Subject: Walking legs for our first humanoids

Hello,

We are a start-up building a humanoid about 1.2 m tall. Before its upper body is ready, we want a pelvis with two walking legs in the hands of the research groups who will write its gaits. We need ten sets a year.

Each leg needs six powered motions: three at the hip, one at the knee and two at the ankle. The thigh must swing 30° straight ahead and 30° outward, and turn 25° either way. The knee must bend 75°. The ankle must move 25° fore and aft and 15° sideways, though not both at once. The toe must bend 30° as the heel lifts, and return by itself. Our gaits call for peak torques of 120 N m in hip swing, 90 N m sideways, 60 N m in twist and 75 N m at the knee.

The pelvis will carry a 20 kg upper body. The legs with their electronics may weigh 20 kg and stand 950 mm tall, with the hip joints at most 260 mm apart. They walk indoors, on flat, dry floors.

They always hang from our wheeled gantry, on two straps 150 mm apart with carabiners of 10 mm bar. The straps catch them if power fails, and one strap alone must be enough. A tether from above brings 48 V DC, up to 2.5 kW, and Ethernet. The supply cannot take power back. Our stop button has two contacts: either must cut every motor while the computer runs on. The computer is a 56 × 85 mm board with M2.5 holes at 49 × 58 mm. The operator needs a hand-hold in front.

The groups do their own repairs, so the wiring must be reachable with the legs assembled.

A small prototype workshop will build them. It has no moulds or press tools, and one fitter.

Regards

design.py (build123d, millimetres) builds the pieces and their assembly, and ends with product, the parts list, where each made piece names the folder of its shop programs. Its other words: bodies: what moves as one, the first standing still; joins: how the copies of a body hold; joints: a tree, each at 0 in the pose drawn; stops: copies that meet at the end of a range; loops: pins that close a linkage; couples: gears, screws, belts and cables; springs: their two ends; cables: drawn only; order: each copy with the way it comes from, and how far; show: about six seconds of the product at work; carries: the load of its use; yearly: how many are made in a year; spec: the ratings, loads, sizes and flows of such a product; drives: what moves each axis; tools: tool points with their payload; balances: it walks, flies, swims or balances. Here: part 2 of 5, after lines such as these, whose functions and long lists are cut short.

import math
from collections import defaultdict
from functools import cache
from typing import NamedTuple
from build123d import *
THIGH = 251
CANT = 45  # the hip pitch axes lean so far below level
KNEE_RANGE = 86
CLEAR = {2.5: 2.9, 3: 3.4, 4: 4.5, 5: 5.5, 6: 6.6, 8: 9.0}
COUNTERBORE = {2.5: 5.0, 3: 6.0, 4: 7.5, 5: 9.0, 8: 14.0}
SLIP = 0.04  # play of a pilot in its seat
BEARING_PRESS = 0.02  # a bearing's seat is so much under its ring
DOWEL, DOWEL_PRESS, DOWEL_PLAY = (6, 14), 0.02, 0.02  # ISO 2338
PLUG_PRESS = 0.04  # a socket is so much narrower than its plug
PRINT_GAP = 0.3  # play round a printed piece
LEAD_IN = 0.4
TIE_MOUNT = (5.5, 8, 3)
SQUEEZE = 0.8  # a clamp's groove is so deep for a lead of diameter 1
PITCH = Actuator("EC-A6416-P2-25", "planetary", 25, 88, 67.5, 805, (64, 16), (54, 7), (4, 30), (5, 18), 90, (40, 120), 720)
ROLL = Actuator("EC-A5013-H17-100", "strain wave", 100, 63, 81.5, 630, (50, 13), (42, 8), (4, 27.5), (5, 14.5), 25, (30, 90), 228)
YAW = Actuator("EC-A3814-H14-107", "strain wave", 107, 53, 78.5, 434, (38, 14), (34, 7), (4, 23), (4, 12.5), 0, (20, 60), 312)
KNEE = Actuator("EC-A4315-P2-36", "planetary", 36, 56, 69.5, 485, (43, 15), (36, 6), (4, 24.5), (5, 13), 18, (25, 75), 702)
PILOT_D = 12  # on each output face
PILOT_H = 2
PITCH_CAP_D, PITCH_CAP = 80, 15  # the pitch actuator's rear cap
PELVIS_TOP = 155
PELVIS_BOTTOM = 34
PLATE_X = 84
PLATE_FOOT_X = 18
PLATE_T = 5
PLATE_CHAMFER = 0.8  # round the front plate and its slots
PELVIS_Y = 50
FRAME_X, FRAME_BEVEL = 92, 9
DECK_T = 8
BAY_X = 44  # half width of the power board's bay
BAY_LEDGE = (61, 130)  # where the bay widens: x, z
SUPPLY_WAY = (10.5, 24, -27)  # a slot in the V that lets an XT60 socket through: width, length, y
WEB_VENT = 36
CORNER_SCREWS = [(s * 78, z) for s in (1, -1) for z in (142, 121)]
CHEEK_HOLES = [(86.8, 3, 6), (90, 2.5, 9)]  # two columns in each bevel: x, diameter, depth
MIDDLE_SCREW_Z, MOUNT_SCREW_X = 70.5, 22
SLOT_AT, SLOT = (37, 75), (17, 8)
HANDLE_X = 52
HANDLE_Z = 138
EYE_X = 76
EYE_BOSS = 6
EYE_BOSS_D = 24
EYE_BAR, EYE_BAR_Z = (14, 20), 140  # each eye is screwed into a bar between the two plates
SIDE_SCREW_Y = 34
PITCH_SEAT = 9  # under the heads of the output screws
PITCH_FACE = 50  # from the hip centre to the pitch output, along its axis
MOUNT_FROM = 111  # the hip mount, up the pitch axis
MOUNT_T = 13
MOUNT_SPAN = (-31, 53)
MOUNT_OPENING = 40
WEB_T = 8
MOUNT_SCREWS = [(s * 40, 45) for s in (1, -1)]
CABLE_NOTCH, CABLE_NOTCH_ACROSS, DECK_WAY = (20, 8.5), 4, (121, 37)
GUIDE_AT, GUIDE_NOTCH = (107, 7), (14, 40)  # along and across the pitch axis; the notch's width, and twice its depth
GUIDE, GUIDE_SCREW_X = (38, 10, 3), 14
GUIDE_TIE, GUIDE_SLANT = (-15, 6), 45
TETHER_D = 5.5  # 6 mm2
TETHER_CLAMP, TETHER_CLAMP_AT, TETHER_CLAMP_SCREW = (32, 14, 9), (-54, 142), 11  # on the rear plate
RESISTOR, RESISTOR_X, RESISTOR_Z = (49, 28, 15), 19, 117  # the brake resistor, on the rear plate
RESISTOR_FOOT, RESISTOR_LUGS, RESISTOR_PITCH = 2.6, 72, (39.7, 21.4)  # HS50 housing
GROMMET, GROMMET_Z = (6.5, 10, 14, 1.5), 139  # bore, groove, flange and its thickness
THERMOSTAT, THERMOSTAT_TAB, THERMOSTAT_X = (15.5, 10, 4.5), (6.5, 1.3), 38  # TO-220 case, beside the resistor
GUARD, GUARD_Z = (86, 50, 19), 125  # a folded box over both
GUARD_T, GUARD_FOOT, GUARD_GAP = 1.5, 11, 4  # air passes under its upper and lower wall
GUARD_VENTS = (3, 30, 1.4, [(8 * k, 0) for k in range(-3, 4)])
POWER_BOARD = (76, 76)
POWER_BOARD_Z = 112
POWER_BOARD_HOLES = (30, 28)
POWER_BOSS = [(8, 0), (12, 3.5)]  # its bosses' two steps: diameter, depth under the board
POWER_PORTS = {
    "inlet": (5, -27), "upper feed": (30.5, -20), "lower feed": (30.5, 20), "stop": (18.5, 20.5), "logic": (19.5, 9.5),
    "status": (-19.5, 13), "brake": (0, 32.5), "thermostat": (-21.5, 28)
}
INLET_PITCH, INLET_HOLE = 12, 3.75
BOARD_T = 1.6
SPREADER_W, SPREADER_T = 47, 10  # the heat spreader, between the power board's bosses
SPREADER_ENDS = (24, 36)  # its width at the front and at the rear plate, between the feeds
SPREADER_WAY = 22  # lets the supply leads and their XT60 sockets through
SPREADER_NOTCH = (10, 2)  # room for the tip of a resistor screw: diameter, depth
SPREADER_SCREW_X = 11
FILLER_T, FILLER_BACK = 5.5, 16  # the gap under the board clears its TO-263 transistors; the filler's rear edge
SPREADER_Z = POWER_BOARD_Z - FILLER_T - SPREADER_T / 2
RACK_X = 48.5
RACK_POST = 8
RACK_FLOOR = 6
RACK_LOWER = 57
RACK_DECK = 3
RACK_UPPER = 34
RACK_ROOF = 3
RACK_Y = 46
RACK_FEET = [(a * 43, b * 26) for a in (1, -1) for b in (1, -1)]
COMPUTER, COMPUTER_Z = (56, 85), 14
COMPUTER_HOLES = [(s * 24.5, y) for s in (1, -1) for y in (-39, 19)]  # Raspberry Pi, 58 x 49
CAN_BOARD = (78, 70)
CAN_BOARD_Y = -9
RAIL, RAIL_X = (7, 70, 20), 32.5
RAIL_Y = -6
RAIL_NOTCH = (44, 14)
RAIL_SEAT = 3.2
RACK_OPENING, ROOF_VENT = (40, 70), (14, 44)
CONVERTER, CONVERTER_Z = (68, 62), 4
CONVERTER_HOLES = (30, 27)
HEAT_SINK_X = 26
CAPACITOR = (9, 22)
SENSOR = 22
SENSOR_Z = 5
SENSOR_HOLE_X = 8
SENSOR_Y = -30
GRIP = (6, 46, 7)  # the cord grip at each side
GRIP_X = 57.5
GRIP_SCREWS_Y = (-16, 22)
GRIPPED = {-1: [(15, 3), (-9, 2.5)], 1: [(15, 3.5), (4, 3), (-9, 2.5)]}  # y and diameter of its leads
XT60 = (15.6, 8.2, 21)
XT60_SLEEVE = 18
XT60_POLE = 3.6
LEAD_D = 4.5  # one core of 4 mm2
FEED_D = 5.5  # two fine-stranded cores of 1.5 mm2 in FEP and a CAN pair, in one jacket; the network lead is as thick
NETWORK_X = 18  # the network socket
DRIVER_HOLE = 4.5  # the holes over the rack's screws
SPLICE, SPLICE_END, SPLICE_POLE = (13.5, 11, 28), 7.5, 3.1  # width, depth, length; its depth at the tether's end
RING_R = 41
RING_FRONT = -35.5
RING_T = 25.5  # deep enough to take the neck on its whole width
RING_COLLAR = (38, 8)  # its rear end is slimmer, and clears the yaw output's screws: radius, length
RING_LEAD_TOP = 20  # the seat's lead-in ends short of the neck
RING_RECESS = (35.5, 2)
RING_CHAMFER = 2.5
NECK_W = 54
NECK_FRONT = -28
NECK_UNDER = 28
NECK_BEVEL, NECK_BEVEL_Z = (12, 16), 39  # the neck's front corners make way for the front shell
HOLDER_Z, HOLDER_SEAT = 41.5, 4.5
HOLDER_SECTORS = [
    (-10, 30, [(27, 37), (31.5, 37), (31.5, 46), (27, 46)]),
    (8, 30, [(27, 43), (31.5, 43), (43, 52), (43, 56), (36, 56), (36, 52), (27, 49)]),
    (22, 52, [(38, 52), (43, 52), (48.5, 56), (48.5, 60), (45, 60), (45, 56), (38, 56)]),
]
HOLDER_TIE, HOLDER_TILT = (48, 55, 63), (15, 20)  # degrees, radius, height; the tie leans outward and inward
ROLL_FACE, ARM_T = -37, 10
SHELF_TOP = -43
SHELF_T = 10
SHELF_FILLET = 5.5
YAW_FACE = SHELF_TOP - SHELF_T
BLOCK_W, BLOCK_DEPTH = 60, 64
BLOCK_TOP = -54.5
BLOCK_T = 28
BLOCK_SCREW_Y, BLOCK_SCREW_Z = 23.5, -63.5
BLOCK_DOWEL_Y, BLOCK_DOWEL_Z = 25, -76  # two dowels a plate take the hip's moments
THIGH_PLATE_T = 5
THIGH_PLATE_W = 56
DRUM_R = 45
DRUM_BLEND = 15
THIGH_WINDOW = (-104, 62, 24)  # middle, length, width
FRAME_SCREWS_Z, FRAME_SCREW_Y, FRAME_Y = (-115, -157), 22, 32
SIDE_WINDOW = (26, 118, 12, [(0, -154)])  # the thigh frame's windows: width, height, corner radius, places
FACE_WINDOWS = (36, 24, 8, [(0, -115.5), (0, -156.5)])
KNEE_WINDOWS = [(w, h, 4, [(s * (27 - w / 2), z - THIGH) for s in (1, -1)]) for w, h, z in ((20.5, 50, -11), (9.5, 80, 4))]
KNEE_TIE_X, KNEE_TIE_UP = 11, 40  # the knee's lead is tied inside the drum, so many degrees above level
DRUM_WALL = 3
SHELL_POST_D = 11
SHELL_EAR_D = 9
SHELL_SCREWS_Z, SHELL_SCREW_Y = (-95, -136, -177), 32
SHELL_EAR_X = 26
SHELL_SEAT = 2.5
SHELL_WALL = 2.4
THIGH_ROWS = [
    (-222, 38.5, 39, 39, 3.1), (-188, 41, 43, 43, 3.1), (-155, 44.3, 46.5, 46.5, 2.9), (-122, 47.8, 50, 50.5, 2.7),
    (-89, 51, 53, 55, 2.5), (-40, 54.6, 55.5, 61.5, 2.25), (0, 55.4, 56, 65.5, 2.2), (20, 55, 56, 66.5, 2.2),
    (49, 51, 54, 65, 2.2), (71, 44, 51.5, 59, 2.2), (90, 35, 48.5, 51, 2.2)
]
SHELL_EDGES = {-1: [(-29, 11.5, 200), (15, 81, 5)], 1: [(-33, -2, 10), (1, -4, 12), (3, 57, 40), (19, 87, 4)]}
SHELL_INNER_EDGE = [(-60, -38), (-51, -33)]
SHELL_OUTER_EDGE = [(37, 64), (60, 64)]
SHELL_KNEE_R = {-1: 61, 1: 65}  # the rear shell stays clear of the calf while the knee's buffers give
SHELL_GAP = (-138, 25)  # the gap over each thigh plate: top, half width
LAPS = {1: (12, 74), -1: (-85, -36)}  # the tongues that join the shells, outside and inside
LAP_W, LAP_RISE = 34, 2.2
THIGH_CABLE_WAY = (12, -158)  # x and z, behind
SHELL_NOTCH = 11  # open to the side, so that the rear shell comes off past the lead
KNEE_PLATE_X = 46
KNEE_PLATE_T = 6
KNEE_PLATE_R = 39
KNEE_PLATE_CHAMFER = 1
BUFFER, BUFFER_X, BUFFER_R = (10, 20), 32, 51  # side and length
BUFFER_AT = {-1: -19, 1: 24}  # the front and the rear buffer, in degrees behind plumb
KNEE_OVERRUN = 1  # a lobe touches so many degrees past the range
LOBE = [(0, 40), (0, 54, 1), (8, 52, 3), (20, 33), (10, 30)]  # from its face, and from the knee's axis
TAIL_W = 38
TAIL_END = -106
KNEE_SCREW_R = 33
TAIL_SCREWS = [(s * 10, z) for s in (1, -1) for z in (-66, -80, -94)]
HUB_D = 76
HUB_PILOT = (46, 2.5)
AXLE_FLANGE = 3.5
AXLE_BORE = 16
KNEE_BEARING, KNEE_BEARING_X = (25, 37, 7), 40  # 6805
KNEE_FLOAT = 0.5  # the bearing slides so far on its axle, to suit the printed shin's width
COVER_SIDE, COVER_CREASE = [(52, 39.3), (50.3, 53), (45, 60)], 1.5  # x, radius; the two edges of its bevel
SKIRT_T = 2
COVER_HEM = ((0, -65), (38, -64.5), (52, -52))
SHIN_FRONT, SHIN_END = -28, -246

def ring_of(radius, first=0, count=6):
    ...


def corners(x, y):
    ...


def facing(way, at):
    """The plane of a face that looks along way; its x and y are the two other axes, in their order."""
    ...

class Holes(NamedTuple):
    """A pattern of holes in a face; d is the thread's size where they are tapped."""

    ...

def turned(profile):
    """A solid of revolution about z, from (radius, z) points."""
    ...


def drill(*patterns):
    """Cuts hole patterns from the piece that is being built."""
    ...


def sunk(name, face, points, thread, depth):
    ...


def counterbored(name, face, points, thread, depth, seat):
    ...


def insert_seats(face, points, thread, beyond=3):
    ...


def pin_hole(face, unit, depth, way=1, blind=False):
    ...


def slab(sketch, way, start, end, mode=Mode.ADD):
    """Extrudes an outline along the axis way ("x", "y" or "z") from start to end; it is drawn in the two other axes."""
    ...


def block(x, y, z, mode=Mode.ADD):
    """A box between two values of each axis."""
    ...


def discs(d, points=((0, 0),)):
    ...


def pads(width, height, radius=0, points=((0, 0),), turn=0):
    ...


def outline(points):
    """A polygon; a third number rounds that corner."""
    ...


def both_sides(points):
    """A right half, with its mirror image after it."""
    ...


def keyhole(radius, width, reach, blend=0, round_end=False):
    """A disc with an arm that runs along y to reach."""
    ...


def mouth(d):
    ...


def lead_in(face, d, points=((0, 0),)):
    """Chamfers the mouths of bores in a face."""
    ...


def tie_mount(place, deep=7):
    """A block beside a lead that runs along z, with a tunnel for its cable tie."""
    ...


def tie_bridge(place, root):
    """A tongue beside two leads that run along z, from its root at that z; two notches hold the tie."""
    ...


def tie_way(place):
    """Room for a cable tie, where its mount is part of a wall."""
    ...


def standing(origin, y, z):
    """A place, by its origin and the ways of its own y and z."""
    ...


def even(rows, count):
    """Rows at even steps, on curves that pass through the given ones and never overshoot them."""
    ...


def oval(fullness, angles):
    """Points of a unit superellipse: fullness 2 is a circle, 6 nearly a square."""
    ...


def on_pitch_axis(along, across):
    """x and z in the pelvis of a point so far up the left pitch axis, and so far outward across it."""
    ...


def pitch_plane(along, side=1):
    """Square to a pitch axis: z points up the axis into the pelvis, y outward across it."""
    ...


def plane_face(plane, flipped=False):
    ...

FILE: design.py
def make_capacitor():
    with BuildPart() as capacitor:
        slab(discs(CAPACITOR[0]), "z", 0, CAPACITOR[1])
        fillet(capacitor.edges().sort_by(Axis.Z)[-1], 0.8)
    return capacitor.part


def make_sensor():
    with BuildPart() as sensor:
        slab(pads(SENSOR, SENSOR, 1.5) - discs(2.7, [(s * SENSOR_HOLE_X, 0) for s in (1, -1)]), "z", 0, BOARD_T)
        block((-2.5, 2.5), (-8, -3), (BOARD_T, 2.8))
        block((-4, 4), (3, 8), (BOARD_T, 6))
    return sensor.part


def make_xt60_socket():
    """The socket in its shrink sleeve; it hangs from z = 0."""
    with BuildPart() as socket:
        with BuildSketch():
            RectangleRounded(11, 6.5, 2.5)
        with BuildSketch(Plane.XY.offset(-XT60_SLEEVE / 2)):
            RectangleRounded(XT60[0] + 1, XT60[1] + 1, 2.5)
        loft()
        slab(pads(XT60[0] + 1, XT60[1] + 1, 2.5), "z", -XT60_SLEEVE, -XT60_SLEEVE / 2)
        slab(pads(XT60[0] - 3, XT60[1] - 3 - PLUG_PRESS, 2), "z", -XT60_SLEEVE, 7 - XT60_SLEEVE, Mode.SUBTRACT)
        slab(pads(2 * LEAD_D + 0.6, LEAD_D + 0.4, LEAD_D / 2), "z", -6, 0, Mode.SUBTRACT)
    return socket.part


def make_splice():
    """Shrink sleeve over the Y of the supply: a plus joint and a minus joint side by side, each in a sleeve of its own."""
    width, depth, length = SPLICE
    with BuildPart() as splice:
        for z, deep in ((0, depth), (-length / 2, depth), (-length, SPLICE_END)):
            with BuildSketch(Plane.XY.offset(z)):
                RectangleRounded(width, deep, 3)
        loft(ruled=True)
        slab(discs(LEAD_D + 0.2, corners(SPLICE_POLE, LEAD_D / 2)), "z", -length / 4, 0, Mode.SUBTRACT)
        slab(discs(TETHER_D + 0.2, [(s * SPLICE_POLE, 0) for s in (1, -1)]), "z", -length, -length * 3 / 4, Mode.SUBTRACT)
    return splice.part


def make_xt60_plug():
    with BuildPart() as plug:
        slab(pads(*XT60[:2], 2), "z", -XT60_SLEEVE - XT60[2], -XT60_SLEEVE)
        slab(pads(XT60[0] - 3, XT60[1] - 3, 2), "z", -XT60_SLEEVE, 7 - XT60_SLEEVE)
        slab(pads(9, 1, points=[(0, s * XT60[1] / 2) for s in (1, -1)]), "z", -XT60_SLEEVE - 16, -XT60_SLEEVE - 8, Mode.SUBTRACT)
        slab(
            discs(LEAD_D + 0.2, [(s * XT60_POLE, 0) for s in (1, -1)]), "z", -XT60_SLEEVE - XT60[2], 6 - XT60_SLEEVE - XT60[2],
            Mode.SUBTRACT
        )
    return plug.part


# ================================================================ pelvis
PLATE_SCREWS = CORNER_SCREWS + [(x, MIDDLE_SCREW_Z) for x in (-MOUNT_SCREW_X, 0, MOUNT_SCREW_X)]
PELVIS_PLATE_HOLES = [
    sunk("frame screws", facing("+z", PLATE_T), PLATE_SCREWS, 4, PLATE_T),
    Holes("handle screws", facing("+z", PLATE_T), [(s * HANDLE_X, HANDLE_Z) for s in (1, -1)], CLEAR[6], PLATE_T),
]
RESISTOR_SCREWS = [(s * RESISTOR_PITCH[0] / 2, -s * RESISTOR_PITCH[1] / 2) for s in (1, -1)]
GUARD_SCREWS = [(s * (GUARD[0] / 2 + GUARD_FOOT - 4.5), 0) for s in (1, -1)]
CLAMP_SCREWS = [(s * TETHER_CLAMP_SCREW, 0) for s in (1, -1)]
GUIDE_SCREWS = [(s * GUIDE_SCREW_X, 0) for s in (1, -1)]
SPREADER_SCREWS = [(s * SPREADER_SCREW_X, 0) for s in (1, -1)]
GUIDE_TIE_AT = Pos(0, *GUIDE_TIE) * Rot(-90 - GUIDE_SLANT, 0, 0)
# The rear plate is seen from behind: its x runs against the robot's
REAR_PLATE_HOLES = [
    PELVIS_PLATE_HOLES[0],
    sunk("spreader screws", facing("+z", PLATE_T), [(x, SPREADER_Z) for x, _ in SPREADER_SCREWS], 4, PLATE_T),
    Holes(
        "guide screws", facing("+z", PLATE_T), both_sides([on_pitch_axis(GUIDE_AT[0], GUIDE_AT[1] + x) for x, _ in GUIDE_SCREWS]), 3,
        PLATE_T, tapped=True
    ),
    *[
        Holes(name, facing("+z", PLATE_T), [(u - x, v + z) for u, v in screws], 3, PLATE_T, tapped=True)
        for name, x, z, screws in (
            ("resistor screws", RESISTOR_X, RESISTOR_Z, RESISTOR_SCREWS), ("guard screws", RESISTOR_X, GUARD_Z, GUARD_SCREWS),
            ("thermostat screw", THERMOSTAT_X, GROMMET_Z, [(0, 0)])
        )
    ],
    Holes(
        "clamp screws", facing("+z", PLATE_T), [(x - TETHER_CLAMP_AT[0], TETHER_CLAMP_AT[1]) for x, _ in CLAMP_SCREWS], 4, PLATE_T,
        tapped=True
    ),
]
EYE_BAR_SCREW, *FRAME_INSERTS = CORNER_SCREWS[0], *CORNER_SCREWS[1::2], (0, MIDDLE_SCREW_Z)
EYE_BAR_HOLES = [
    Holes("lifting eye", facing("+z", EYE_BAR[1] / 2), [(0, 0)], 8, EYE_BAR[1], tapped=True),
    *[
        Holes("plate screws", face, [(EYE_BAR_SCREW[0] - EYE_X, EYE_BAR_SCREW[1] - EYE_BAR_Z)], 4, 12, blind=True, tapped=True)
        for face in (facing("+y", PELVIS_Y), facing("-y", -PELVIS_Y))
    ],
]
SIDE_SCREWS = [(s * SIDE_SCREW_Y, z) for s in (1, -1) for _, z in CORNER_SCREWS[:2]]  # spare mounting points
SHOULDER_Z = PELVIS_BOTTOM + PLATE_X - PLATE_FOOT_X
PLATE_EDGE = pitch_plane(0).to_local_coords(Vector(PLATE_X, 0, SHOULDER_Z)).Z


def plate_blank():
    return outline(both_sides([(PLATE_FOOT_X, PELVIS_BOTTOM, 8), (PLATE_X, SHOULDER_Z, 10), (PLATE_X, PELVIS_TOP, 8)]))


def pelvis_plate_outline():
    return plate_blank() - [pads(*SLOT, 1.5, [(s * SLOT_AT[0], SLOT_AT[1])], s * CANT) for s in (1, -1)]


def make_pelvis_plate():
    with BuildPart() as plate:
        slab(pelvis_plate_outline(), "z", 0, PLATE_T)
        chamfer(plate.faces().sort_by(Axis.Z)[-1].edges(), PLATE_CHAMFER)
        drill(*PELVIS_PLATE_HOLES)
    return plate.part


def rear_plate_outline():
    x, z = on_pitch_axis(PLATE_EDGE, GUIDE_AT[1])
    return plate_blank() - discs(GROMMET[1], [(0, GROMMET_Z)]) - [pads(*GUIDE_NOTCH, 3, [(s * x, z)], s * CANT) for s in (1, -1)]


def make_rear_pelvis_plate():
    """Has no handle; it cools the brake resistor and the heat spreader, and anchors the tether and the hips' leads"""
    with BuildPart() as plate:
        slab(rear_plate_outline(), "z", 0, PLATE_T)
        drill(*REAR_PLATE_HOLES)
    return plate.part


def make_resistor_guard():
    """Keeps fingers and leads off the hot resistor and its lugs. Its face lies on z = 0; the bends' radius is one thickness."""
    (length, width, high), t = GUARD, GUARD_T
    x, y, foot, wall = length / 2, width / 2, length / 2 + GUARD_FOOT, high - GUARD_GAP
    hat = [(x, 0, 2 * t), (x, high - t, t), (foot, high - t), (foot, high), (x - t, high, 2 * t), (x - t, t, t)]
    with BuildPart() as guard:
        slab(outline(both_sides(hat)), "y", 2 * t - y, y - 2 * t)
        slab(outline(both_sides([(y, 0, 2 * t), (y, wall), (y - t, wall), (y - t, t, t)])), "x", 2 * t - x, x - 2 * t)
        slab(pads(*GUARD_VENTS) + discs(CLEAR[3], GUARD_SCREWS), "z", 0, high, Mode.SUBTRACT)
    return guard.part


def make_lead_guide():
    """Covers the rear plate's notch, and sends the hip's slack loop backward, out of the rear shell's reach."""
    with BuildPart() as guide:
        add(tie_bridge(GUIDE_TIE_AT, 2 * GUIDE[1]))
        block((-GUIDE[0], GUIDE[0]), (-GUIDE[0], GUIDE[0]), (-GUIDE[0], 0), Mode.SUBTRACT)
        slab(pads(*GUIDE[:2], 3) - discs(CLEAR[3], GUIDE_SCREWS), "z", 0, GUIDE[2])
    return guide.part


def eye_bar_outline(gap=0):
    return pads(EYE_BAR[0] + 2 * gap, EYE_BAR[1] + 2 * gap)


def make_eye_bar():
    """Takes a lifting eye's pull to the two pelvis plates."""
    with BuildPart() as bar:
        slab(eye_bar_outline(), "y", -PELVIS_Y, PELVIS_Y)
        drill(*EYE_BAR_HOLES)
    return bar.part


def groove(d, at):
    """A clamp's groove for a lead, centred on the clamp's face and sunk along x."""
    return pads(2 * SQUEEZE * d, d, d / 2 - 0.1, [at])


def make_tether_clamp():
    """Squeezes the tether's two supply leads against the rear plate."""
    length, width, high = TETHER_CLAMP
    with BuildPart() as clamp:
        slab(pads(length, width, 3) - discs(CLEAR[4], CLAMP_SCREWS), "z", 0, high)
        for s in (1, -1):
            slab(Rot(0, 0, 90) * groove(TETHER_D, (0, s * XT60_POLE)), "y", -width / 2, width / 2, Mode.SUBTRACT)
    return clamp.part


MOUNT_BACK = MOUNT_FROM + MOUNT_T
MOUNT_POCKET = PITCH_FACE + PITCH.length - MOUNT_FROM
MOUNT_EDGE_SCREW = pitch_plane(MOUNT_FROM).to_local_coords(Vector(MOUNT_SCREW_X, 0, MIDDLE_SCREW_Z))
HIP_MOUNT_HOLES = [
    Holes("actuator screws", facing("-z", MOUNT_POCKET), ring_of(PITCH.case_bolts[1]), CLEAR[4], MOUNT_T - MOUNT_POCKET),
    Holes("frame screws", facing("-z", 0), MOUNT_SCREWS, CLEAR[5], MOUNT_T),
    *[
        Holes(
            "plate screws", facing(way, s * PELVIS_Y), [(MOUNT_EDGE_SCREW.Y, MOUNT_EDGE_SCREW.Z)], 4, 8.5, blind=True, tapped=True
        )
        for way, s in (("+x", 1), ("-x", -1))
    ],
]


def cable_notches():
    width, depth = CABLE_NOTCH
    return pads(2 * depth, width, 4.5, [(s * PELVIS_Y, CABLE_NOTCH_ACROSS) for s in (1, -1)])


def hip_mount_outline():
    return pads(2 * PELVIS_Y, MOUNT_SPAN[1] - MOUNT_SPAN[0], 2, [(0, sum(MOUNT_SPAN) / 2)]) - cable_notches()


def make_hip_mount():
    """Carries a pitch actuator by its rear face, and cannot turn between the two pelvis plates."""
    with BuildPart() as mount:
        slab(hip_mount_outline(), "z", 0, MOUNT_T)
        slab(discs(PITCH_CAP_D + SLIP), "z", 0, MOUNT_POCKET, Mode.SUBTRACT)
        lead_in(facing("-z", 0), PITCH_CAP_D + SLIP)
        slab(discs(MOUNT_OPENING), "z", 0, MOUNT_T, Mode.SUBTRACT)
        drill(*HIP_MOUNT_HOLES)
    return mount.part


def web_z(along, x):
    """The height at x of the plane that cuts the left pitch axis square, so far up."""
    x0, z0 = on_pitch_axis(along, 0)
    return z0 + (x - x0) / math.tan(math.radians(CANT))


def make_pelvis_frame():
    """Deck, two cheeks, and the V that takes the hip mounts."""
    edge, end, tip = PLATE_EDGE, MOUNT_SPAN[1] + 0.5, 2.8
    half = [
        (tip, web_z(MOUNT_BACK, tip)), on_pitch_axis(MOUNT_BACK, end), on_pitch_axis(edge, end), (FRAME_X, web_z(edge, FRAME_X)),
        (FRAME_X, PELVIS_TOP, 5)
    ]
    inner, deck, (clamp_x, clamp_z) = MOUNT_BACK + WEB_T, PELVIS_TOP - DECK_T, TETHER_CLAMP_AT
    wall = [
        (8, web_z(inner, 8), 3), (BAY_X, web_z(inner, BAY_X)), (BAY_X, BAY_LEDGE[1], 3), (*BAY_LEDGE, 3), (BAY_LEDGE[0], deck, 3)
    ]
    with BuildPart() as bay:
        slab(outline(both_sides(wall)), "y", -PELVIS_Y, PELVIS_Y)
        for d, under in POWER_BOSS:
            slab(discs(d, corners(*POWER_BOARD_HOLES)), "z", 0, POWER_BOARD_Z - under, Mode.SUBTRACT)
    with BuildPart() as frame:
        slab(outline(both_sides(half)), "y", -PELVIS_Y, PELVIS_Y)
        slab(
            outline(
                both_sides(
                    [
                        (PLATE_X, -PELVIS_Y), (FRAME_X + 1, FRAME_BEVEL - PELVIS_Y), (FRAME_X + 1, PELVIS_Y - FRAME_BEVEL),
                        (PLATE_X, PELVIS_Y)
                    ]
                )
            ),
            "z", 0, PELVIS_TOP, Mode.INTERSECT
        )
        # The power board's bay, and the openings that its leads go through
        add(bay.part, mode=Mode.SUBTRACT)
        slab(pads(POWER_BOARD[0] + 2, POWER_BOARD[1] + 14, 3), "z", deck - 1, PELVIS_TOP, Mode.SUBTRACT)
        slab(pads(*DECK_WAY, 4, [(0, 1)]), "z", deck - 1, PELVIS_TOP, Mode.SUBTRACT)
        slab(pads(*SUPPLY_WAY[:2], 1.5, [(0, SUPPLY_WAY[2])]), "z", PELVIS_BOTTOM, POWER_BOARD_Z, Mode.SUBTRACT)
        # Bosses for the lifting eyes
        slab(discs(EYE_BOSS_D, [(s * EYE_X, 0) for s in (1, -1)]), "z", PELVIS_TOP, PELVIS_TOP + EYE_BOSS)
        for side in (1, -1):
            seat = plane_face(pitch_plane(MOUNT_BACK, side), flipped=True)
            drill(
                Holes("room for screw heads", seat, ring_of(PITCH.case_bolts[1]), 9, 4.8),
                Holes("vent", seat, [(0, 0)], WEB_VENT, WEB_T + 4)
            )
            drill(insert_seats(seat, MOUNT_SCREWS, 5, 1))
            extrude(
                pitch_plane(MOUNT_BACK, side) * cable_notches(), WEB_T + 1, dir=pitch_plane(0, side).z_dir, mode=Mode.SUBTRACT
            )
            way = "+" if side > 0 else "-"
            slab(Pos(side * EYE_X, EYE_BAR_Z) * eye_bar_outline(PRINT_GAP / 2), "y", -PELVIS_Y, PELVIS_Y, Mode.SUBTRACT)
            drill(insert_seats(facing(way + "y", side * PELVIS_Y), FRAME_INSERTS, 4))
            for out, d, depth in CHEEK_HOLES:
                column = [(math.copysign(out, x), z + 2) for x, z in CORNER_SCREWS]
                drill(Holes("cheek holes", facing(way + "y", side * PELVIS_Y), column, d, depth))
            drill(insert_seats(facing(way + "x", side * FRAME_X), SIDE_SCREWS, 4, 2))
        slab(discs(CLEAR[8], [(s * EYE_X, 0) for s in (1, -1)]), "z", EYE_BAR_Z, PELVIS_TOP + EYE_BOSS, Mode.SUBTRACT)
        drill(
            Holes("room for a screw's tip", facing("+y", PELVIS_Y), [(clamp_x - TETHER_CLAMP_SCREW, clamp_z)], CLEAR[4], 2),
            insert_seats(facing("+z", PELVIS_TOP), RACK_FEET, 3),
            insert_seats(facing("+z", POWER_BOARD_Z), corners(*POWER_BOARD_HOLES), 3)
        )
    return frame.part


def make_power_board():
    """With the four holes that the supply leads are soldered into."""
    x, y = POWER_PORTS["inlet"]
    with BuildPart() as board:
        slab(pads(*POWER_BOARD, 2) - discs(3.2, corners(*POWER_BOARD_HOLES)), "z", 0, BOARD_T)
        slab(discs(INLET_HOLE, both_sides([(x, y + s * INLET_PITCH / 2) for s in (1, -1)])), "z", 0, BOARD_T, Mode.SUBTRACT)
    return board.part


SPREADER_WAY_AT = (0, POWER_PORTS["inlet"][1])
SPREADER_HOLES = [Holes("plate screws", facing("+y", PELVIS_Y), SPREADER_SCREWS, 4, 8.5, blind=True, tapped=True)]


def spreader_outline():
    (front, rear), (notch, depth), half, shoulder = SPREADER_ENDS, SPREADER_NOTCH, SPREADER_W / 2, PELVIS_Y - CABLE_NOTCH[1]
    side = [
        (front / 2, -PELVIS_Y), (front / 2, -shoulder, 4.5), (half, -shoulder, 0.5), (half, shoulder, 0.5), (rear / 2, shoulder, 4.5),
        (rear / 2, PELVIS_Y)
    ]
    return outline(both_sides(side)) - discs(notch, [(0, PELVIS_Y + notch / 2 - depth)])


def make_heat_spreader():
    """Takes the power board's heat to both pelvis plates. It is screwed to the rear one, with paste on both ends"""
    half = SPREADER_T / 2
    with BuildPart() as spreader:
        slab(spreader_outline() - discs(SPREADER_WAY, [SPREADER_WAY_AT]), "z", -half, half)
        for face in two_faces("z", half):
            lead_in(face, SPREADER_WAY, [SPREADER_WAY_AT])
        drill(*SPREADER_HOLES)
    return spreader.part


def make_gap_filler():
    """Is laid on the spreader, and sets round the parts on the power board's underside"""
    front = -POWER_BOARD[1] / 2
    with BuildPart() as filler:
        slab(pads(SPREADER_W, FILLER_BACK - front, 3, [(0, (FILLER_BACK + front) / 2)]), "z", 0, FILLER_T)
        slab(Pos(*SPREADER_WAY_AT) * keyhole(SPREADER_WAY / 2, SPREADER_WAY, front), "z", 0, FILLER_T, Mode.SUBTRACT)
    return filler.part


# ================================================================ electronics rack
RACK_POSTS = corners(RACK_X - RACK_POST / 2, RACK_Y - RACK_POST / 2)
RAIL_SCREWS = [(0, s * 12) for s in (1, -1)]
CAN_BOARD_HOLES = [(x, y - CAN_BOARD_Y) for x, y in COMPUTER_HOLES]
NETWORK_TIE = Pos(NETWORK_X, RACK_Y + FEED_D / 2, RACK_ROOF + TIE_MOUNT[1] / 2)
GRIP_SCREWS = [(y, GRIP[2] / 2) for y in GRIP_SCREWS_Y]
GRIP_Y = sum(GRIP_SCREWS_Y) / 2


def make_rack_base():
    with BuildPart() as base:
        for side, way in ((1, "+x"), (-1, "-x")):
            block((side * (RACK_X - 1), side * GRIP_X), (GRIP_Y - GRIP[1] / 2, GRIP_Y + GRIP[1] / 2), (0, GRIP[2]))
            for y, d in GRIPPED[side]:
                slab(groove(d, (side * GRIP_X, y)), "z", 0, GRIP[2], Mode.SUBTRACT)
            drill(insert_seats(facing(way, side * GRIP_X), GRIP_SCREWS, 3, 2))
        slab(pads(2 * RACK_X, 2 * RACK_Y, 1.5), "z", 0, RACK_FLOOR)
        slab(pads(RACK_POST, RACK_POST, 1.5, RACK_POSTS), "z", RACK_FLOOR, RACK_LOWER)
        slab(discs(7, COMPUTER_HOLES), "z", RACK_FLOOR, COMPUTER_Z)
        slab(pads(*RACK_OPENING, 4, [(0, 4)]), "z", 0, RACK_FLOOR, Mode.SUBTRACT)
        drill(insert_seats(facing("+z", RACK_LOWER), RACK_POSTS, 3), insert_seats(facing("+z", COMPUTER_Z), COMPUTER_HOLES, 2.5))
        drill(counterbored("pelvis screws", facing("+z", RACK_FLOOR), RACK_FEET, 3, RACK_FLOOR, 3))
        drill(
            counterbored(
                "rail screws", facing("-z", 0), [(s * RAIL_X, RAIL_Y + y) for s in (1, -1) for _, y in RAIL_SCREWS], 3,
                RACK_FLOOR, RAIL_SEAT
            )
        )
    return base.part


def make_cord_grip():
    """Squeezes the leads into the grooves of the rack's base."""
    with BuildPart() as grip:
        slab(pads(*GRIP[1:], 1.5) - discs(CLEAR[3], [(y - GRIP_Y, 0) for y in GRIP_SCREWS_Y]), "z", 0, GRIP[0])
    return grip.part


def make_computer_rail():
    """Guards one long edge of the computer."""
    with BuildPart() as rail:
        slab(pads(*RAIL[:2], 1), "z", 0, RAIL[2])
        slab(pads(*RAIL_NOTCH, 3, [(0, RAIL[2])]), "x", -RAIL[0], RAIL[0], Mode.SUBTRACT)
        drill(insert_seats(facing("-z", 0), RAIL_SCREWS, 3))
    return rail.part


def make_rack_deck():
    with BuildPart() as deck:
        slab(pads(2 * RACK_X, 2 * RACK_Y, 1.5), "z", 0, RACK_DECK)
        slab(discs(8, corners(*CONVERTER_HOLES)), "z", RACK_DECK, RACK_DECK + CONVERTER_Z)
        slab(discs(CLEAR[3], RACK_POSTS) + discs(DRIVER_HOLE, RACK_FEET), "z", 0, RACK_DECK, Mode.SUBTRACT)
        drill(insert_seats(facing("+z", RACK_DECK + CONVERTER_Z), corners(*CONVERTER_HOLES), 3))
    return deck.part


def make_rack_roof():
    """Four legs with feet, vents over the heat sinks, two posts for the inertial sensor, and the network lead's tie."""
    posts, (x, y) = [(s * SENSOR_HOLE_X, SENSOR_Y) for s in (1, -1)], RACK_POSTS[0]
    with BuildPart() as roof:
        slab(pads(2 * RACK_X, 2 * RACK_Y, 1.5) - discs(DRIVER_HOLE, RACK_POSTS + RACK_FEET), "z", 0, RACK_ROOF)
        add(tie_mount(NETWORK_TIE))
        slab(pads(RACK_POST, RACK_POST, 1.5, corners(x, y - RACK_POST)), "z", -RACK_UPPER, 0)
        slab(
            pads(RACK_POST, 2 * RACK_POST, 1.5, corners(x, y - RACK_POST / 2)) - discs(CLEAR[3], RACK_POSTS), "z", -RACK_UPPER,
            RACK_ROOF - RACK_UPPER
        )
        slab(pads(*ROOF_VENT, 3, [(s * HEAT_SINK_X, 0) for s in (1, -1)]), "z", 0, RACK_ROOF, Mode.SUBTRACT)
        slab(discs(7, posts), "z", RACK_ROOF, RACK_ROOF + SENSOR_Z)
        drill(insert_seats(facing("+z", RACK_ROOF + SENSOR_Z), posts, 2.5, 2))
    return roof.part


def make_can_board():
    with BuildPart() as board:
        slab(pads(*CAN_BOARD, 2) - discs(2.7, CAN_BOARD_HOLES), "z", 0, BOARD_T)
    return board.part


# ================================================================ hip
RING_BACK, ROLL_CASE = RING_FRONT + RING_T, ROLL_FACE + ROLL.boss[1]
RING_FLOOR, COLLAR_FRONT = RING_FRONT + RING_RECESS[1], RING_BACK - RING_COLLAR[1]

PITCH_BRACKET_HOLES = [
    sunk("roll actuator screws", facing("-y", RING_FLOOR), ring_of(ROLL.case_bolts[1]), 4, ROLL_CASE - RING_FLOOR),
    Holes("spare holes", facing("-y", RING_FLOOR), ring_of(ROLL.case_bolts[1] + 2, 30), 3, ROLL_CASE - RING_FLOOR),
    Holes("output screws", facing("+z", PITCH_FACE), ring_of(PITCH.output_bolts[1]), CLEAR[5], PITCH_SEAT + 1),
    # The front pair passes the ring's lower wall too, and lets the key through
    Holes("screw heads", facing("-z", -RING_R), ring_of(PITCH.output_bolts[1]), COUNTERBORE[5], PITCH_FACE - PITCH_SEAT + RING_R),
    pin_hole(facing("+z", PITCH_FACE), PITCH, 5, blind=True),
    Holes("lead holder screw", facing("+y", NECK_W / 2), [(0, HOLDER_Z)], 3, 6.5, blind=True, tapped=True),
]
NECK_BEVEL_LINE = [(NECK_W / 2 - NECK_BEVEL[0], NECK_FRONT), (NECK_W / 2, NECK_FRONT + NECK_BEVEL[1])]


def pitch_ring_outline():
    return keyhole(RING_R, NECK_W, PITCH_FACE, 10)


def pitch_collar_outline():
    return keyhole(RING_COLLAR[0], NECK_W, PITCH_FACE, 25)


def pitch_neck_outline():
    return pads(NECK_W, PITCH_FACE - NECK_UNDER, points=[(0, (PITCH_FACE + NECK_UNDER) / 2)]) - discs(ROLL.d + 3)


def make_pitch_bracket():
    """A neck on the pitch output, along z, and a ring that holds the roll actuator by its front face."""
    with BuildPart() as seat_lead_in:
        add(facing("+y", RING_BACK).spots([(0, 0)])[0] * mouth(ROLL.d + SLIP))
        block((-RING_R, RING_R), (RING_FRONT, 0), (-RING_R, RING_LEAD_TOP), Mode.INTERSECT)
    with BuildPart() as bracket:
        slab(discs(2 * RING_R), "y", RING_FRONT, NECK_FRONT)
        chamfer(bracket.faces().sort_by(Axis.Y)[0].edges(), RING_CHAMFER)
        slab(pitch_ring_outline(), "y", NECK_FRONT, COLLAR_FRONT)
        slab(pitch_collar_outline(), "y", COLLAR_FRONT, RING_BACK)
        slab(pitch_neck_outline(), "y", RING_BACK, NECK_W / 2)
        slab(
            pads(NECK_W + 2, NECK_W / 2 + 1, points=[(0, NECK_W / 4 + 0.5)]) - discs(NECK_W), "z", NECK_UNDER - 1, PITCH_FACE,
            Mode.SUBTRACT
        )
        for s in (1, -1):
            corner = [(s * x, y) for x, y in (*NECK_BEVEL_LINE, (NECK_W / 2, NECK_FRONT))]
            slab(outline(corner), "z", NECK_BEVEL_Z, PITCH_FACE, Mode.SUBTRACT)
        slab(discs(2 * RING_RECESS[0]), "y", RING_FRONT, RING_FLOOR, Mode.SUBTRACT)
        slab(discs(ROLL.d + SLIP), "y", ROLL_CASE, RING_BACK, Mode.SUBTRACT)
        add(seat_lead_in.part, mode=Mode.SUBTRACT)
        slab(discs(ROLL.boss[0] + 1), "y", RING_FRONT, RING_BACK, Mode.SUBTRACT)
        slab(discs(PILOT_D + SLIP), "z", PITCH_FACE - PILOT_H - 0.5, PITCH_FACE, Mode.SUBTRACT)
        lead_in(facing("+z", PITCH_FACE), PILOT_D + SLIP)
        drill(*PITCH_BRACKET_HOLES)
    return bracket.part


HOLDER_TIE_AT = Rot(0, 0, HOLDER_TIE[0]) * Pos(0, *HOLDER_TIE[1:]) * Rot(-HOLDER_TILT[0], -HOLDER_TILT[1], 0)
HOLDER_HOLE = sunk("neck screw", facing("+y", NECK_W / 2 + HOLDER_SEAT), [(0, HOLDER_Z)], 3, 2 * HOLDER_SEAT)


@cache
def make_left_lead_holder():
    """A saddle on the pitch bracket's neck, and an arm with the tongue that the hip's two leads are tied to."""
    with BuildPart() as holder:
        for start, end, section in HOLDER_SECTORS:
            revolve(Rot(0, 0, start) * (Plane.YZ * outline(section)), Axis.Z, end - start)
        add(tie_bridge(HOLDER_TIE_AT, -TIE_MOUNT[1]))
        drill(HOLDER_HOLE)
    return holder.part


def make_right_lead_holder():
    return mirrored(make_left_lead_holder())


ARM_W, ARM_FRONT = ROLL.boss[0], ROLL_FACE - ARM_T
ROLL_BRACKET_HOLES = [
    sunk("roll output screws", facing("-y", ARM_FRONT), ring_of(ROLL.output_bolts[1]), 5, ARM_T),
    pin_hole(facing("-y", ARM_FRONT), ROLL, ARM_T),
    Holes("roll pilot", facing("-y", ARM_FRONT), [(0, 0)], PILOT_D + 0.03, ARM_T, reamed=True),
    Holes("yaw output screws", facing("-z", YAW_FACE), ring_of(YAW.output_bolts[1]), CLEAR[4], SHELF_T),
    pin_hole(facing("-z", YAW_FACE), YAW, SHELF_T),
    Holes("yaw pilot", facing("-z", YAW_FACE), [(0, 0)], PILOT_D + 0.03, SHELF_T, reamed=True),
]


def roll_bracket_side():
    return outline(
        [
            (ARM_FRONT, ARM_W / 2), (ARM_FRONT, YAW_FACE, 8), (ARM_W / 2, YAW_FACE), (ARM_W / 2, SHELF_TOP),
            (ROLL_FACE, SHELF_TOP, SHELF_FILLET), (ROLL_FACE, ARM_W / 2)
        ]
    )


def make_roll_bracket():
    """An angle from the roll output, in front, to the yaw output below. The whole leg bends it: steel, toughened to 900 MPa."""
    with BuildPart() as bracket:
        slab(roll_bracket_side(), "x", -ARM_W / 2, ARM_W / 2)
        slab(keyhole(ARM_W / 2, ARM_W, YAW_FACE), "y", ARM_FRONT, ARM_W / 2, Mode.INTERSECT)
        slab(keyhole(ARM_W / 2, ARM_W, ARM_FRONT), "z", YAW_FACE, ARM_W / 2, Mode.INTERSECT)
        drill(*ROLL_BRACKET_HOLES)
        lead_in(facing("+y", ROLL_FACE), ROLL_BRACKET_HOLES[2].d)
        lead_in(facing("-z", YAW_FACE), ROLL_BRACKET_HOLES[5].d)
    return bracket.part


# ================================================================ thigh
YAW_CASE, BLOCK_BOTTOM = YAW_FACE - YAW.boss[1], BLOCK_TOP - BLOCK_T
DRUM_ROOM = DRUM_R - 1 - DRUM_WALL
KNEE_TIE_R = DRUM_ROOM - FEED_D / 2 - 0.5
BLOCK_SCREWS = [(s * BLOCK_SCREW_Y, BLOCK_SCREW_Z) for s in (1, -1)]
BLOCK_DOWELS = [(s * BLOCK_DOWEL_Y, BLOCK_DOWEL_Z) for s in (1, -1)]
FRAME_SCREWS = [(s * FRAME_SCREW_Y, z) for s in (1, -1) for z in FRAME_SCREWS_Z]
EAR_SCREWS = [(s * SHELL_SCREW_Y, z) for s in (1, -1) for z in SHELL_SCREWS_Z]
THIGH_BLOCK_HOLES = [
    sunk("yaw actuator screws", facing("+z", BLOCK_TOP), ring_of(YAW.case_bolts[1]), 4, BLOCK_TOP - YAW_CASE),
    *[
        holes
        for face in (facing("+x", BLOCK_W / 2), facing("-x", -BLOCK_W / 2)) for holes in (
            Holes("plate screws", face, BLOCK_SCREWS, 5, 10, blind=True, tapped=True),
            Holes("dowels", face, BLOCK_DOWELS, DOWEL[0] - DOWEL_PRESS, DOWEL[1] - THIGH_PLATE_T + 0.5, blind=True, reamed=True)
        )
    ],
]


def thigh_block_outline():
    return pads(BLOCK_W, BLOCK_DEPTH, 2)


def make_thigh_block():
    """Holds the yaw actuator by its front face, between the tops of the thigh plates."""
    with BuildPart() as top:
        slab(thigh_block_outline(), "z", BLOCK_BOTTOM, BLOCK_TOP)
        slab(discs(YAW.d + SLIP), "z", BLOCK_BOTTOM, YAW_CASE, Mode.SUBTRACT)
        lead_in(facing("-z", BLOCK_BOTTOM), YAW.d + SLIP)
        slab(discs(YAW.boss[0] + 1), "z", BLOCK_BOTTOM, BLOCK_TOP, Mode.SUBTRACT)
        drill(*THIGH_BLOCK_HOLES)
    return top.part


def from_knee(points):
    return [(y, z + THIGH) for y, z in points]


def thigh_plate_holes(outer):
    face = facing("+z", THIGH_PLATE_T)
    return [
        sunk("block screws", face, from_knee(BLOCK_SCREWS), 5, THIGH_PLATE_T),
        sunk("frame screws", face, from_knee(FRAME_SCREWS), 4, THIGH_PLATE_T),
        sunk("knee actuator screws", face, ring_of(KNEE.case_bolts[1], 30), 4, THIGH_PLATE_T) if outer else Holes(
            "axle screws", face, ring_of(KNEE_SCREW_R, 30), 4, THIGH_PLATE_T, tapped=True
        ),
        Holes("dowels", face, from_knee(BLOCK_DOWELS), DOWEL[0] + DOWEL_PLAY, THIGH_PLATE_T, reamed=True),
    ]


def thigh_plate_bore(outer):
    return KNEE.boss[0] + 1 if outer else KNEE.d + SLIP


def by_buffer(way, points, turn=0):
    """An outline beside the front (-1) or rear (1) buffer, by distances from its free end and from the knee's axis."""
    return Rot(0, 0, BUFFER_AT[way] + turn) * outline([(way * (BUFFER[1] / 2 + t), -r, *rest) for t, r, *rest in points])


def knee_lobes():
    return by_buffer(-1, LOBE, -KNEE_OVERRUN) + by_buffer(1, LOBE, KNEE_RANGE + KNEE_OVERRUN)


def thigh_plate_outline(hand):
    """hand is 1 where the plate's own x runs backward."""
    head, neck = BLOCK_DEPTH / 2, THIGH_PLATE_W / 2
    with BuildSketch() as sketch:
        add(keyhole(DRUM_R, THIGH_PLATE_W, THIGH + BLOCK_BOTTOM, DRUM_BLEND))
        add(knee_lobes() if hand > 0 else knee_lobes().mirror(Plane.YZ))
        with Locations((0, THIGH)):
            add(outline(both_sides([(neck, BLOCK_BOTTOM - head + neck), (head, BLOCK_BOTTOM, 3), (head, BLOCK_TOP, 3)])))
        with Locations((0, THIGH + THIGH_WINDOW[0])):
            SlotOverall(*THIGH_WINDOW[1:], rotation=90, mode=Mode.SUBTRACT)
    return sketch.sketch


def make_thigh_plate(outer, hand):
    """The outer plate holds the knee actuator's front face, the inner one its rear end and the axle; both stop the knee."""
    with BuildPart() as plate:
        slab(thigh_plate_outline(hand) - discs(thigh_plate_bore(outer)), "z", 0, THIGH_PLATE_T)
        lead_in(facing("-z", 0), thigh_plate_bore(outer))
        drill(*thigh_plate_holes(outer))
    return plate.part


def make_left_outer_thigh_plate():
    return make_thigh_plate(True, 1)


def make_left_inner_thigh_plate():
    return make_thigh_plate(False, -1)


def make_right_outer_thigh_plate():
    return make_thigh_plate(True, -1)


def make_right_inner_thigh_plate():
    return make_thigh_plate(False, 1)


def shell_post(z):
    """How far from the thigh's axis a shell's middle screw meets the frame."""
    (z0, _, d0, *_), (z1, _, d1, *_) = next(pair for pair in zip(THIGH_ROWS, THIGH_ROWS[1:]) if pair[1][0] > z)
    return round(d0 + (d1 - d0) * (z - z0) / (z1 - z0) - 7)


def thigh_tie(side):
    """Where the hip's slack loop is tied, behind the frame."""
    return standing((side * THIGH_CABLE_WAY[0], FRAME_Y + TIE_MOUNT[1] / 2, THIGH_CABLE_WAY[1]), (0, 0, 1), (0, 1, 0))


def knee_tie(side):
    """Where the knee's lead is tied, inside the drum's wall."""
    return Pos(side * KNEE_TIE_X, 0, -THIGH) * Rot(KNEE_TIE_UP, 0, 0) * standing((0, KNEE_TIE_R, 0), (0, -1, 0), (0, 0, -1))


def make_thigh_frame():
    """Spaces the thigh plates, houses the yaw and knee actuators, and carries the shells."""
    half, top = BLOCK_W / 2, BLOCK_BOTTOM - 0.5
    with BuildPart() as frame:
        slab(Pos(0, -THIGH) * keyhole(DRUM_R - 0.5, 2 * FRAME_Y, THIGH + top, DRUM_BLEND), "x", -half, half)
        slab(pads(8, 8, points=corners(half + 1, FRAME_Y + 1), turn=45), "z", 58 - THIGH, top, Mode.SUBTRACT)
        for s in (1, -1):
            slab(Pos(0, -THIGH) * knee_lobes(), "x", s * (half - DRUM_WALL), s * half)
        # Posts and ears for the shells
        for z in SHELL_SCREWS_Z:
            slab(discs(SHELL_POST_D, [(0, z)]), "y", -shell_post(z), shell_post(z))
            drill(*[insert_seats(facing(way, s * shell_post(z)), [(0, z)], 3) for way, s in (("+y", 1), ("-y", -1))])
        for way, s in (("+x", 1), ("-x", -1)):
            slab(discs(SHELL_EAR_D, EAR_SCREWS), "x", s * (SHELL_EAR_X - SHELL_EAR_D), s * SHELL_EAR_X)
            slab(pads(SHELL_EAR_D + 2, SHELL_EAR_D + 2, 2, EAR_SCREWS), "x", s * SHELL_EAR_X, s * half, Mode.SUBTRACT)
            drill(insert_seats(facing(way, s * SHELL_EAR_X), EAR_SCREWS, 3, 2))
        # Room for the actuators, their plugs and the harness
        slab(discs(YAW.d + 1), "z", 15 - THIGH, top, Mode.SUBTRACT)
        slab(discs(KNEE.d + 2 * PRINT_GAP, [(0, -THIGH)]), "x", -half, half, Mode.SUBTRACT)
        slab(discs(2 * DRUM_ROOM, [(0, -THIGH)]), "x", DRUM_WALL - half, half - DRUM_WALL, Mode.SUBTRACT)
        slab(pads(*SIDE_WINDOW), "x", -half, half, Mode.SUBTRACT)
        slab(pads(*FACE_WINDOWS), "y", -FRAME_Y, FRAME_Y, Mode.SUBTRACT)
        for windows in KNEE_WINDOWS:
            slab(pads(*windows), "y", FRAME_Y / 2, DRUM_R, Mode.SUBTRACT)
        for s in (1, -1):
            add([tie_mount(thigh_tie(s), 14), tie_mount(knee_tie(s), TIE_MOUNT[2])])
            add(tie_way(knee_tie(s)), mode=Mode.SUBTRACT)
        drill(*[insert_seats(facing(way, s * half), FRAME_SCREWS, 4, 0.5) for way, s in (("+x", 1), ("-x", -1))])
    return frame.part


@cache
def thigh_body(inset):
    """The thigh's skin, or a surface so far inside it."""
    sections = []
    for z, half_width, front, back, fullness in even(THIGH_ROWS, 22):
        points = [
            Vector((half_width - inset) * u, ((back if v > 0 else front) - inset) * v, z * (1 + inset / 300))
            for u, v in oval(fullness, range(135, 495, 15))
        ]
        sections.append(Wire([Edge.make_spline(points, periodic=True, parameters=list(range(25)))]))
    return Solid.make_loft(sections)


@cache
def make_thigh_shell(way):
    """The left leg's front (-1) or rear (1) shell."""
    plates, name = BLOCK_W / 2 + THIGH_PLATE_T + PRINT_GAP, "+y" if way > 0 else "-y"
    side_screws = [(way * SHELL_SCREW_Y, z) for z in SHELL_SCREWS_Z]
    with BuildPart() as laps:
        for side, (low, high) in LAPS.items():
            grow = 2 * PRINT_GAP * (way < 0)
            slab(pads(LAP_W + grow, high - low + grow, 6, [(0, (low + high) / 2)]), "x", side * 30, side * 65)
    with BuildPart() as room:
        add(thigh_body(SHELL_WALL))
        for z in SHELL_SCREWS_Z:
            slab(discs(SHELL_POST_D, [(0, z)]), "y", way * shell_post(z), way * 65, Mode.SUBTRACT)
        for side in (1, -1):
            slab(discs(SHELL_EAR_D + 1, side_screws), "x", side * SHELL_EAR_X, side * 65, Mode.SUBTRACT)
    with BuildPart() as shell:
        add(thigh_body(0))
        block((-70, 70), (way * PRINT_GAP / 2, -way * 70), (-THIGH, 100), Mode.SUBTRACT)
        if way > 0:
            add(thigh_body(-LAP_RISE).intersect(laps.part))
        else:
            add(laps.part, mode=Mode.SUBTRACT)
        add(room.part, mode=Mode.SUBTRACT)
        # The slanted top edge, the knee's arc, the gaps over the plates, and the harness's way
        slab(
            outline([*SHELL_INNER_EDGE, *SHELL_EDGES[way], *SHELL_OUTER_EDGE, (60, 110), (-60, 110)]), "y", -70, 70, Mode.SUBTRACT
        )
        slab(discs(2 * SHELL_KNEE_R[way], [(0, -THIGH)]), "x", -70, 70, Mode.SUBTRACT)
        slab(pads(2 * SHELL_GAP[1], 120, 8, [(0, SHELL_GAP[0] - 60)]), "x", -70, 70, Mode.SUBTRACT)
        block((-plates, plates), (-THIGH_PLATE_W / 2 - 0.3, THIGH_PLATE_W / 2 + 0.3), (-THIGH, BLOCK_TOP), Mode.SUBTRACT)
        if way > 0:
            slab(pads(60, SHELL_NOTCH, 4, [(-THIGH_CABLE_WAY[0] - 24, THIGH_CABLE_WAY[1] + 2)]), "y", 0, 70, Mode.SUBTRACT)
        for z in SHELL_SCREWS_Z:
            drill(
                counterbored(
                    "frame screws", facing(name, way * 65), [(0, z)], 3, 66 - shell_post(z), 65 - shell_post(z) - SHELL_SEAT
                )
            )
        drill(
            *[
                counterbored("side screws", facing(side, s * 65), side_screws, 3, 66 - SHELL_EAR_X, 65 - SHELL_EAR_X - SHELL_SEAT)
                for side, s in (("+x", 1), ("-x", -1))
            ]
        )
    return shell.part


def mirrored(piece):
    with BuildPart() as other:
        add(piece.mirror(Plane.YZ))
    return other.part


def make_left_front_shell():
    return make_thigh_shell(-1)


def make_left_rear_shell():
    return make_thigh_shell(1)


def make_right_front_shell():
    return mirrored(make_thigh_shell(-1))


def make_right_rear_shell():
    return mirrored(make_thigh_shell(1))


# ================================================================ knee
KNEE_FACE, AXLE_X = BLOCK_W / 2 + KNEE.boss[1], BLOCK_W / 2 + THIGH_PLATE_T
HUB_T = KNEE_PLATE_X - KNEE_FACE
HOUSING_T = KNEE_PLATE_X - KNEE_BEARING_X + 0.5
AXLE_SHOULDER = KNEE_BEARING_X - AXLE_X - KNEE_FLOAT
AXLE_END = AXLE_SHOULDER + KNEE_FLOAT + KNEE_BEARING[2]
HUB_END = HUB_T + HUB_PILOT[1]
KNEE_HUB_HOLES = [
    counterbored("output screws", facing("+z", HUB_END), ring_of(KNEE.output_bolts[1]), 5, HUB_END, 5.3),
    pin_hole(facing("+z", HUB_END), KNEE, HUB_END),
    Holes("plate screws", facing("+z", HUB_T), ring_of(KNEE_SCREW_R), 4, HUB_T, tapped=True),
]
KNEE_AXLE_HOLES = [sunk("plate screws", facing("+z", AXLE_FLANGE), ring_of(KNEE_SCREW_R, 30), 4, AXLE_FLANGE)]
KNEE_HOUSING_HOLES = [Holes("plate screws", facing("+z", HOUSING_T), ring_of(KNEE_SCREW_R), 4, HOUSING_T, tapped=True)]


def hub_outside(thickness):
    r, pilot, end = HUB_D / 2, (HUB_PILOT[0] - SLIP) / 2, thickness + HUB_PILOT[1] - 0.2
    return [
        (r - LEAD_IN, 0), (r, LEAD_IN), (r, thickness - LEAD_IN), (r - LEAD_IN, thickness), (pilot, thickness),
        (pilot, end - LEAD_IN), (pilot - LEAD_IN, end)
    ]


def knee_hub_profile():
    bore, outside = (PILOT_D + SLIP) / 2, hub_outside(HUB_T)
    return [(bore + LEAD_IN, 0), *outside, (bore, outside[-1][1]), (bore, LEAD_IN)]


def knee_housing_profile():
    seat, lip, outside = (KNEE_BEARING[1] - BEARING_PRESS) / 2, KNEE_BEARING[1] / 2 - 1.5, hub_outside(HOUSING_T)
    return [
        (seat + LEAD_IN, 0), *outside, (lip, outside[-1][1]), (lip, KNEE_BEARING[2] + 0.5), (seat, KNEE_BEARING[2] + 0.5),
        (seat, LEAD_IN)
    ]


def knee_axle_profile():
    r, journal, pilot = HUB_D / 2, KNEE_BEARING[0] / 2 - 0.01, KNEE.d / 2
    return [
        (AXLE_BORE / 2, -1.2), (pilot - LEAD_IN, -1.2), (pilot, LEAD_IN - 1.2), (pilot, 0), (r, 0), (r, AXLE_FLANGE - LEAD_IN),
        (r - LEAD_IN, AXLE_FLANGE), (journal + 1.75, AXLE_FLANGE), (journal + 1.75, AXLE_SHOULDER), (journal, AXLE_SHOULDER),
        (journal, AXLE_END - LEAD_IN), (journal - LEAD_IN, AXLE_END), (AXLE_BORE / 2, AXLE_END)
    ]


def make_knee_hub():
    """Takes the knee's torque from the output to the outer knee plate."""
    with BuildPart() as hub:
        add(turned(knee_hub_profile()))
        drill(*KNEE_HUB_HOLES)
    return hub.part


def make_knee_axle():
    with BuildPart() as axle:
        add(turned(knee_axle_profile()))
        drill(*KNEE_AXLE_HOLES)
    return axle.part


def make_knee_bearing_housing():
    with BuildPart() as housing:
        add(turned(knee_housing_profile()))
        drill(*KNEE_HOUSING_HOLES)
    return housing.part


KNEE_PLATE_HOLES = [
    sunk("hub screws", facing("+z", KNEE_PLATE_T), ring_of(KNEE_SCREW_R), 4, KNEE_PLATE_T),
    sunk("shin screws", facing("+z", KNEE_PLATE_T), TAIL_SCREWS, 5, KNEE_PLATE_T),
]
SKIRT_BACK = SHIN_FRONT + SKIRT_T


def knee_plate_outline(gap=0):
    return keyhole(KNEE_PLATE_R + gap, TAIL_W + 2 * gap, TAIL_END - gap, 25 - gap, round_end=True)


def make_knee_plate():
    with BuildPart() as plate:
        slab(knee_plate_outline(), "z", 0, KNEE_PLATE_T)
        chamfer(plate.faces().sort_by(Axis.Z)[-1].edges(), KNEE_PLATE_CHAMFER)
        slab(discs(HUB_PILOT[0]), "z", 0, HUB_PILOT[1], Mode.SUBTRACT)
        lead_in(facing("-z", 0), HUB_PILOT[0])
        drill(*KNEE_PLATE_HOLES)
    return plate.part


def make_knee_buffer():
    """A length of square polyurethane bar, 95 Shore A. A pair gives 3 degrees under the drive's 75 N m, and takes 20 J in 10."""
    with BuildPart() as buffer:
        slab(pads(BUFFER[0], BUFFER[0]), "z", 0, BUFFER[1])
    return buffer.part


def hem_outline(gap=0):
    """All that lies above the knee cover's lower edge, seen from the front."""
    (_, low), (x1, z1), (x2, z2) = COVER_HEM
    with BuildSketch() as sketch:
        with BuildLine():
            ThreePointArc((-x1, z1 - gap), (0, low - gap), (x1, z1 - gap))
            Polyline((x1, z1 - gap), (x2 + 2, z2 - gap), (x2 + 2, 70), (-x2 - 2, 70), (-x2 - 2, z2 - gap), (-x1, z1 - gap))
        make_face()
    return sketch.sketch


def knee_barrel():
    half = [(COVER_SIDE[0][0], 0), *COVER_SIDE]
    with BuildPart() as barrel:
        with BuildSketch():
            add(outline(both_sides([half[0], half[1], (*half[2], COVER_CREASE), (*half[3], COVER_CREASE)])))
        revolve(axis=Axis.X)
    return barrel.part
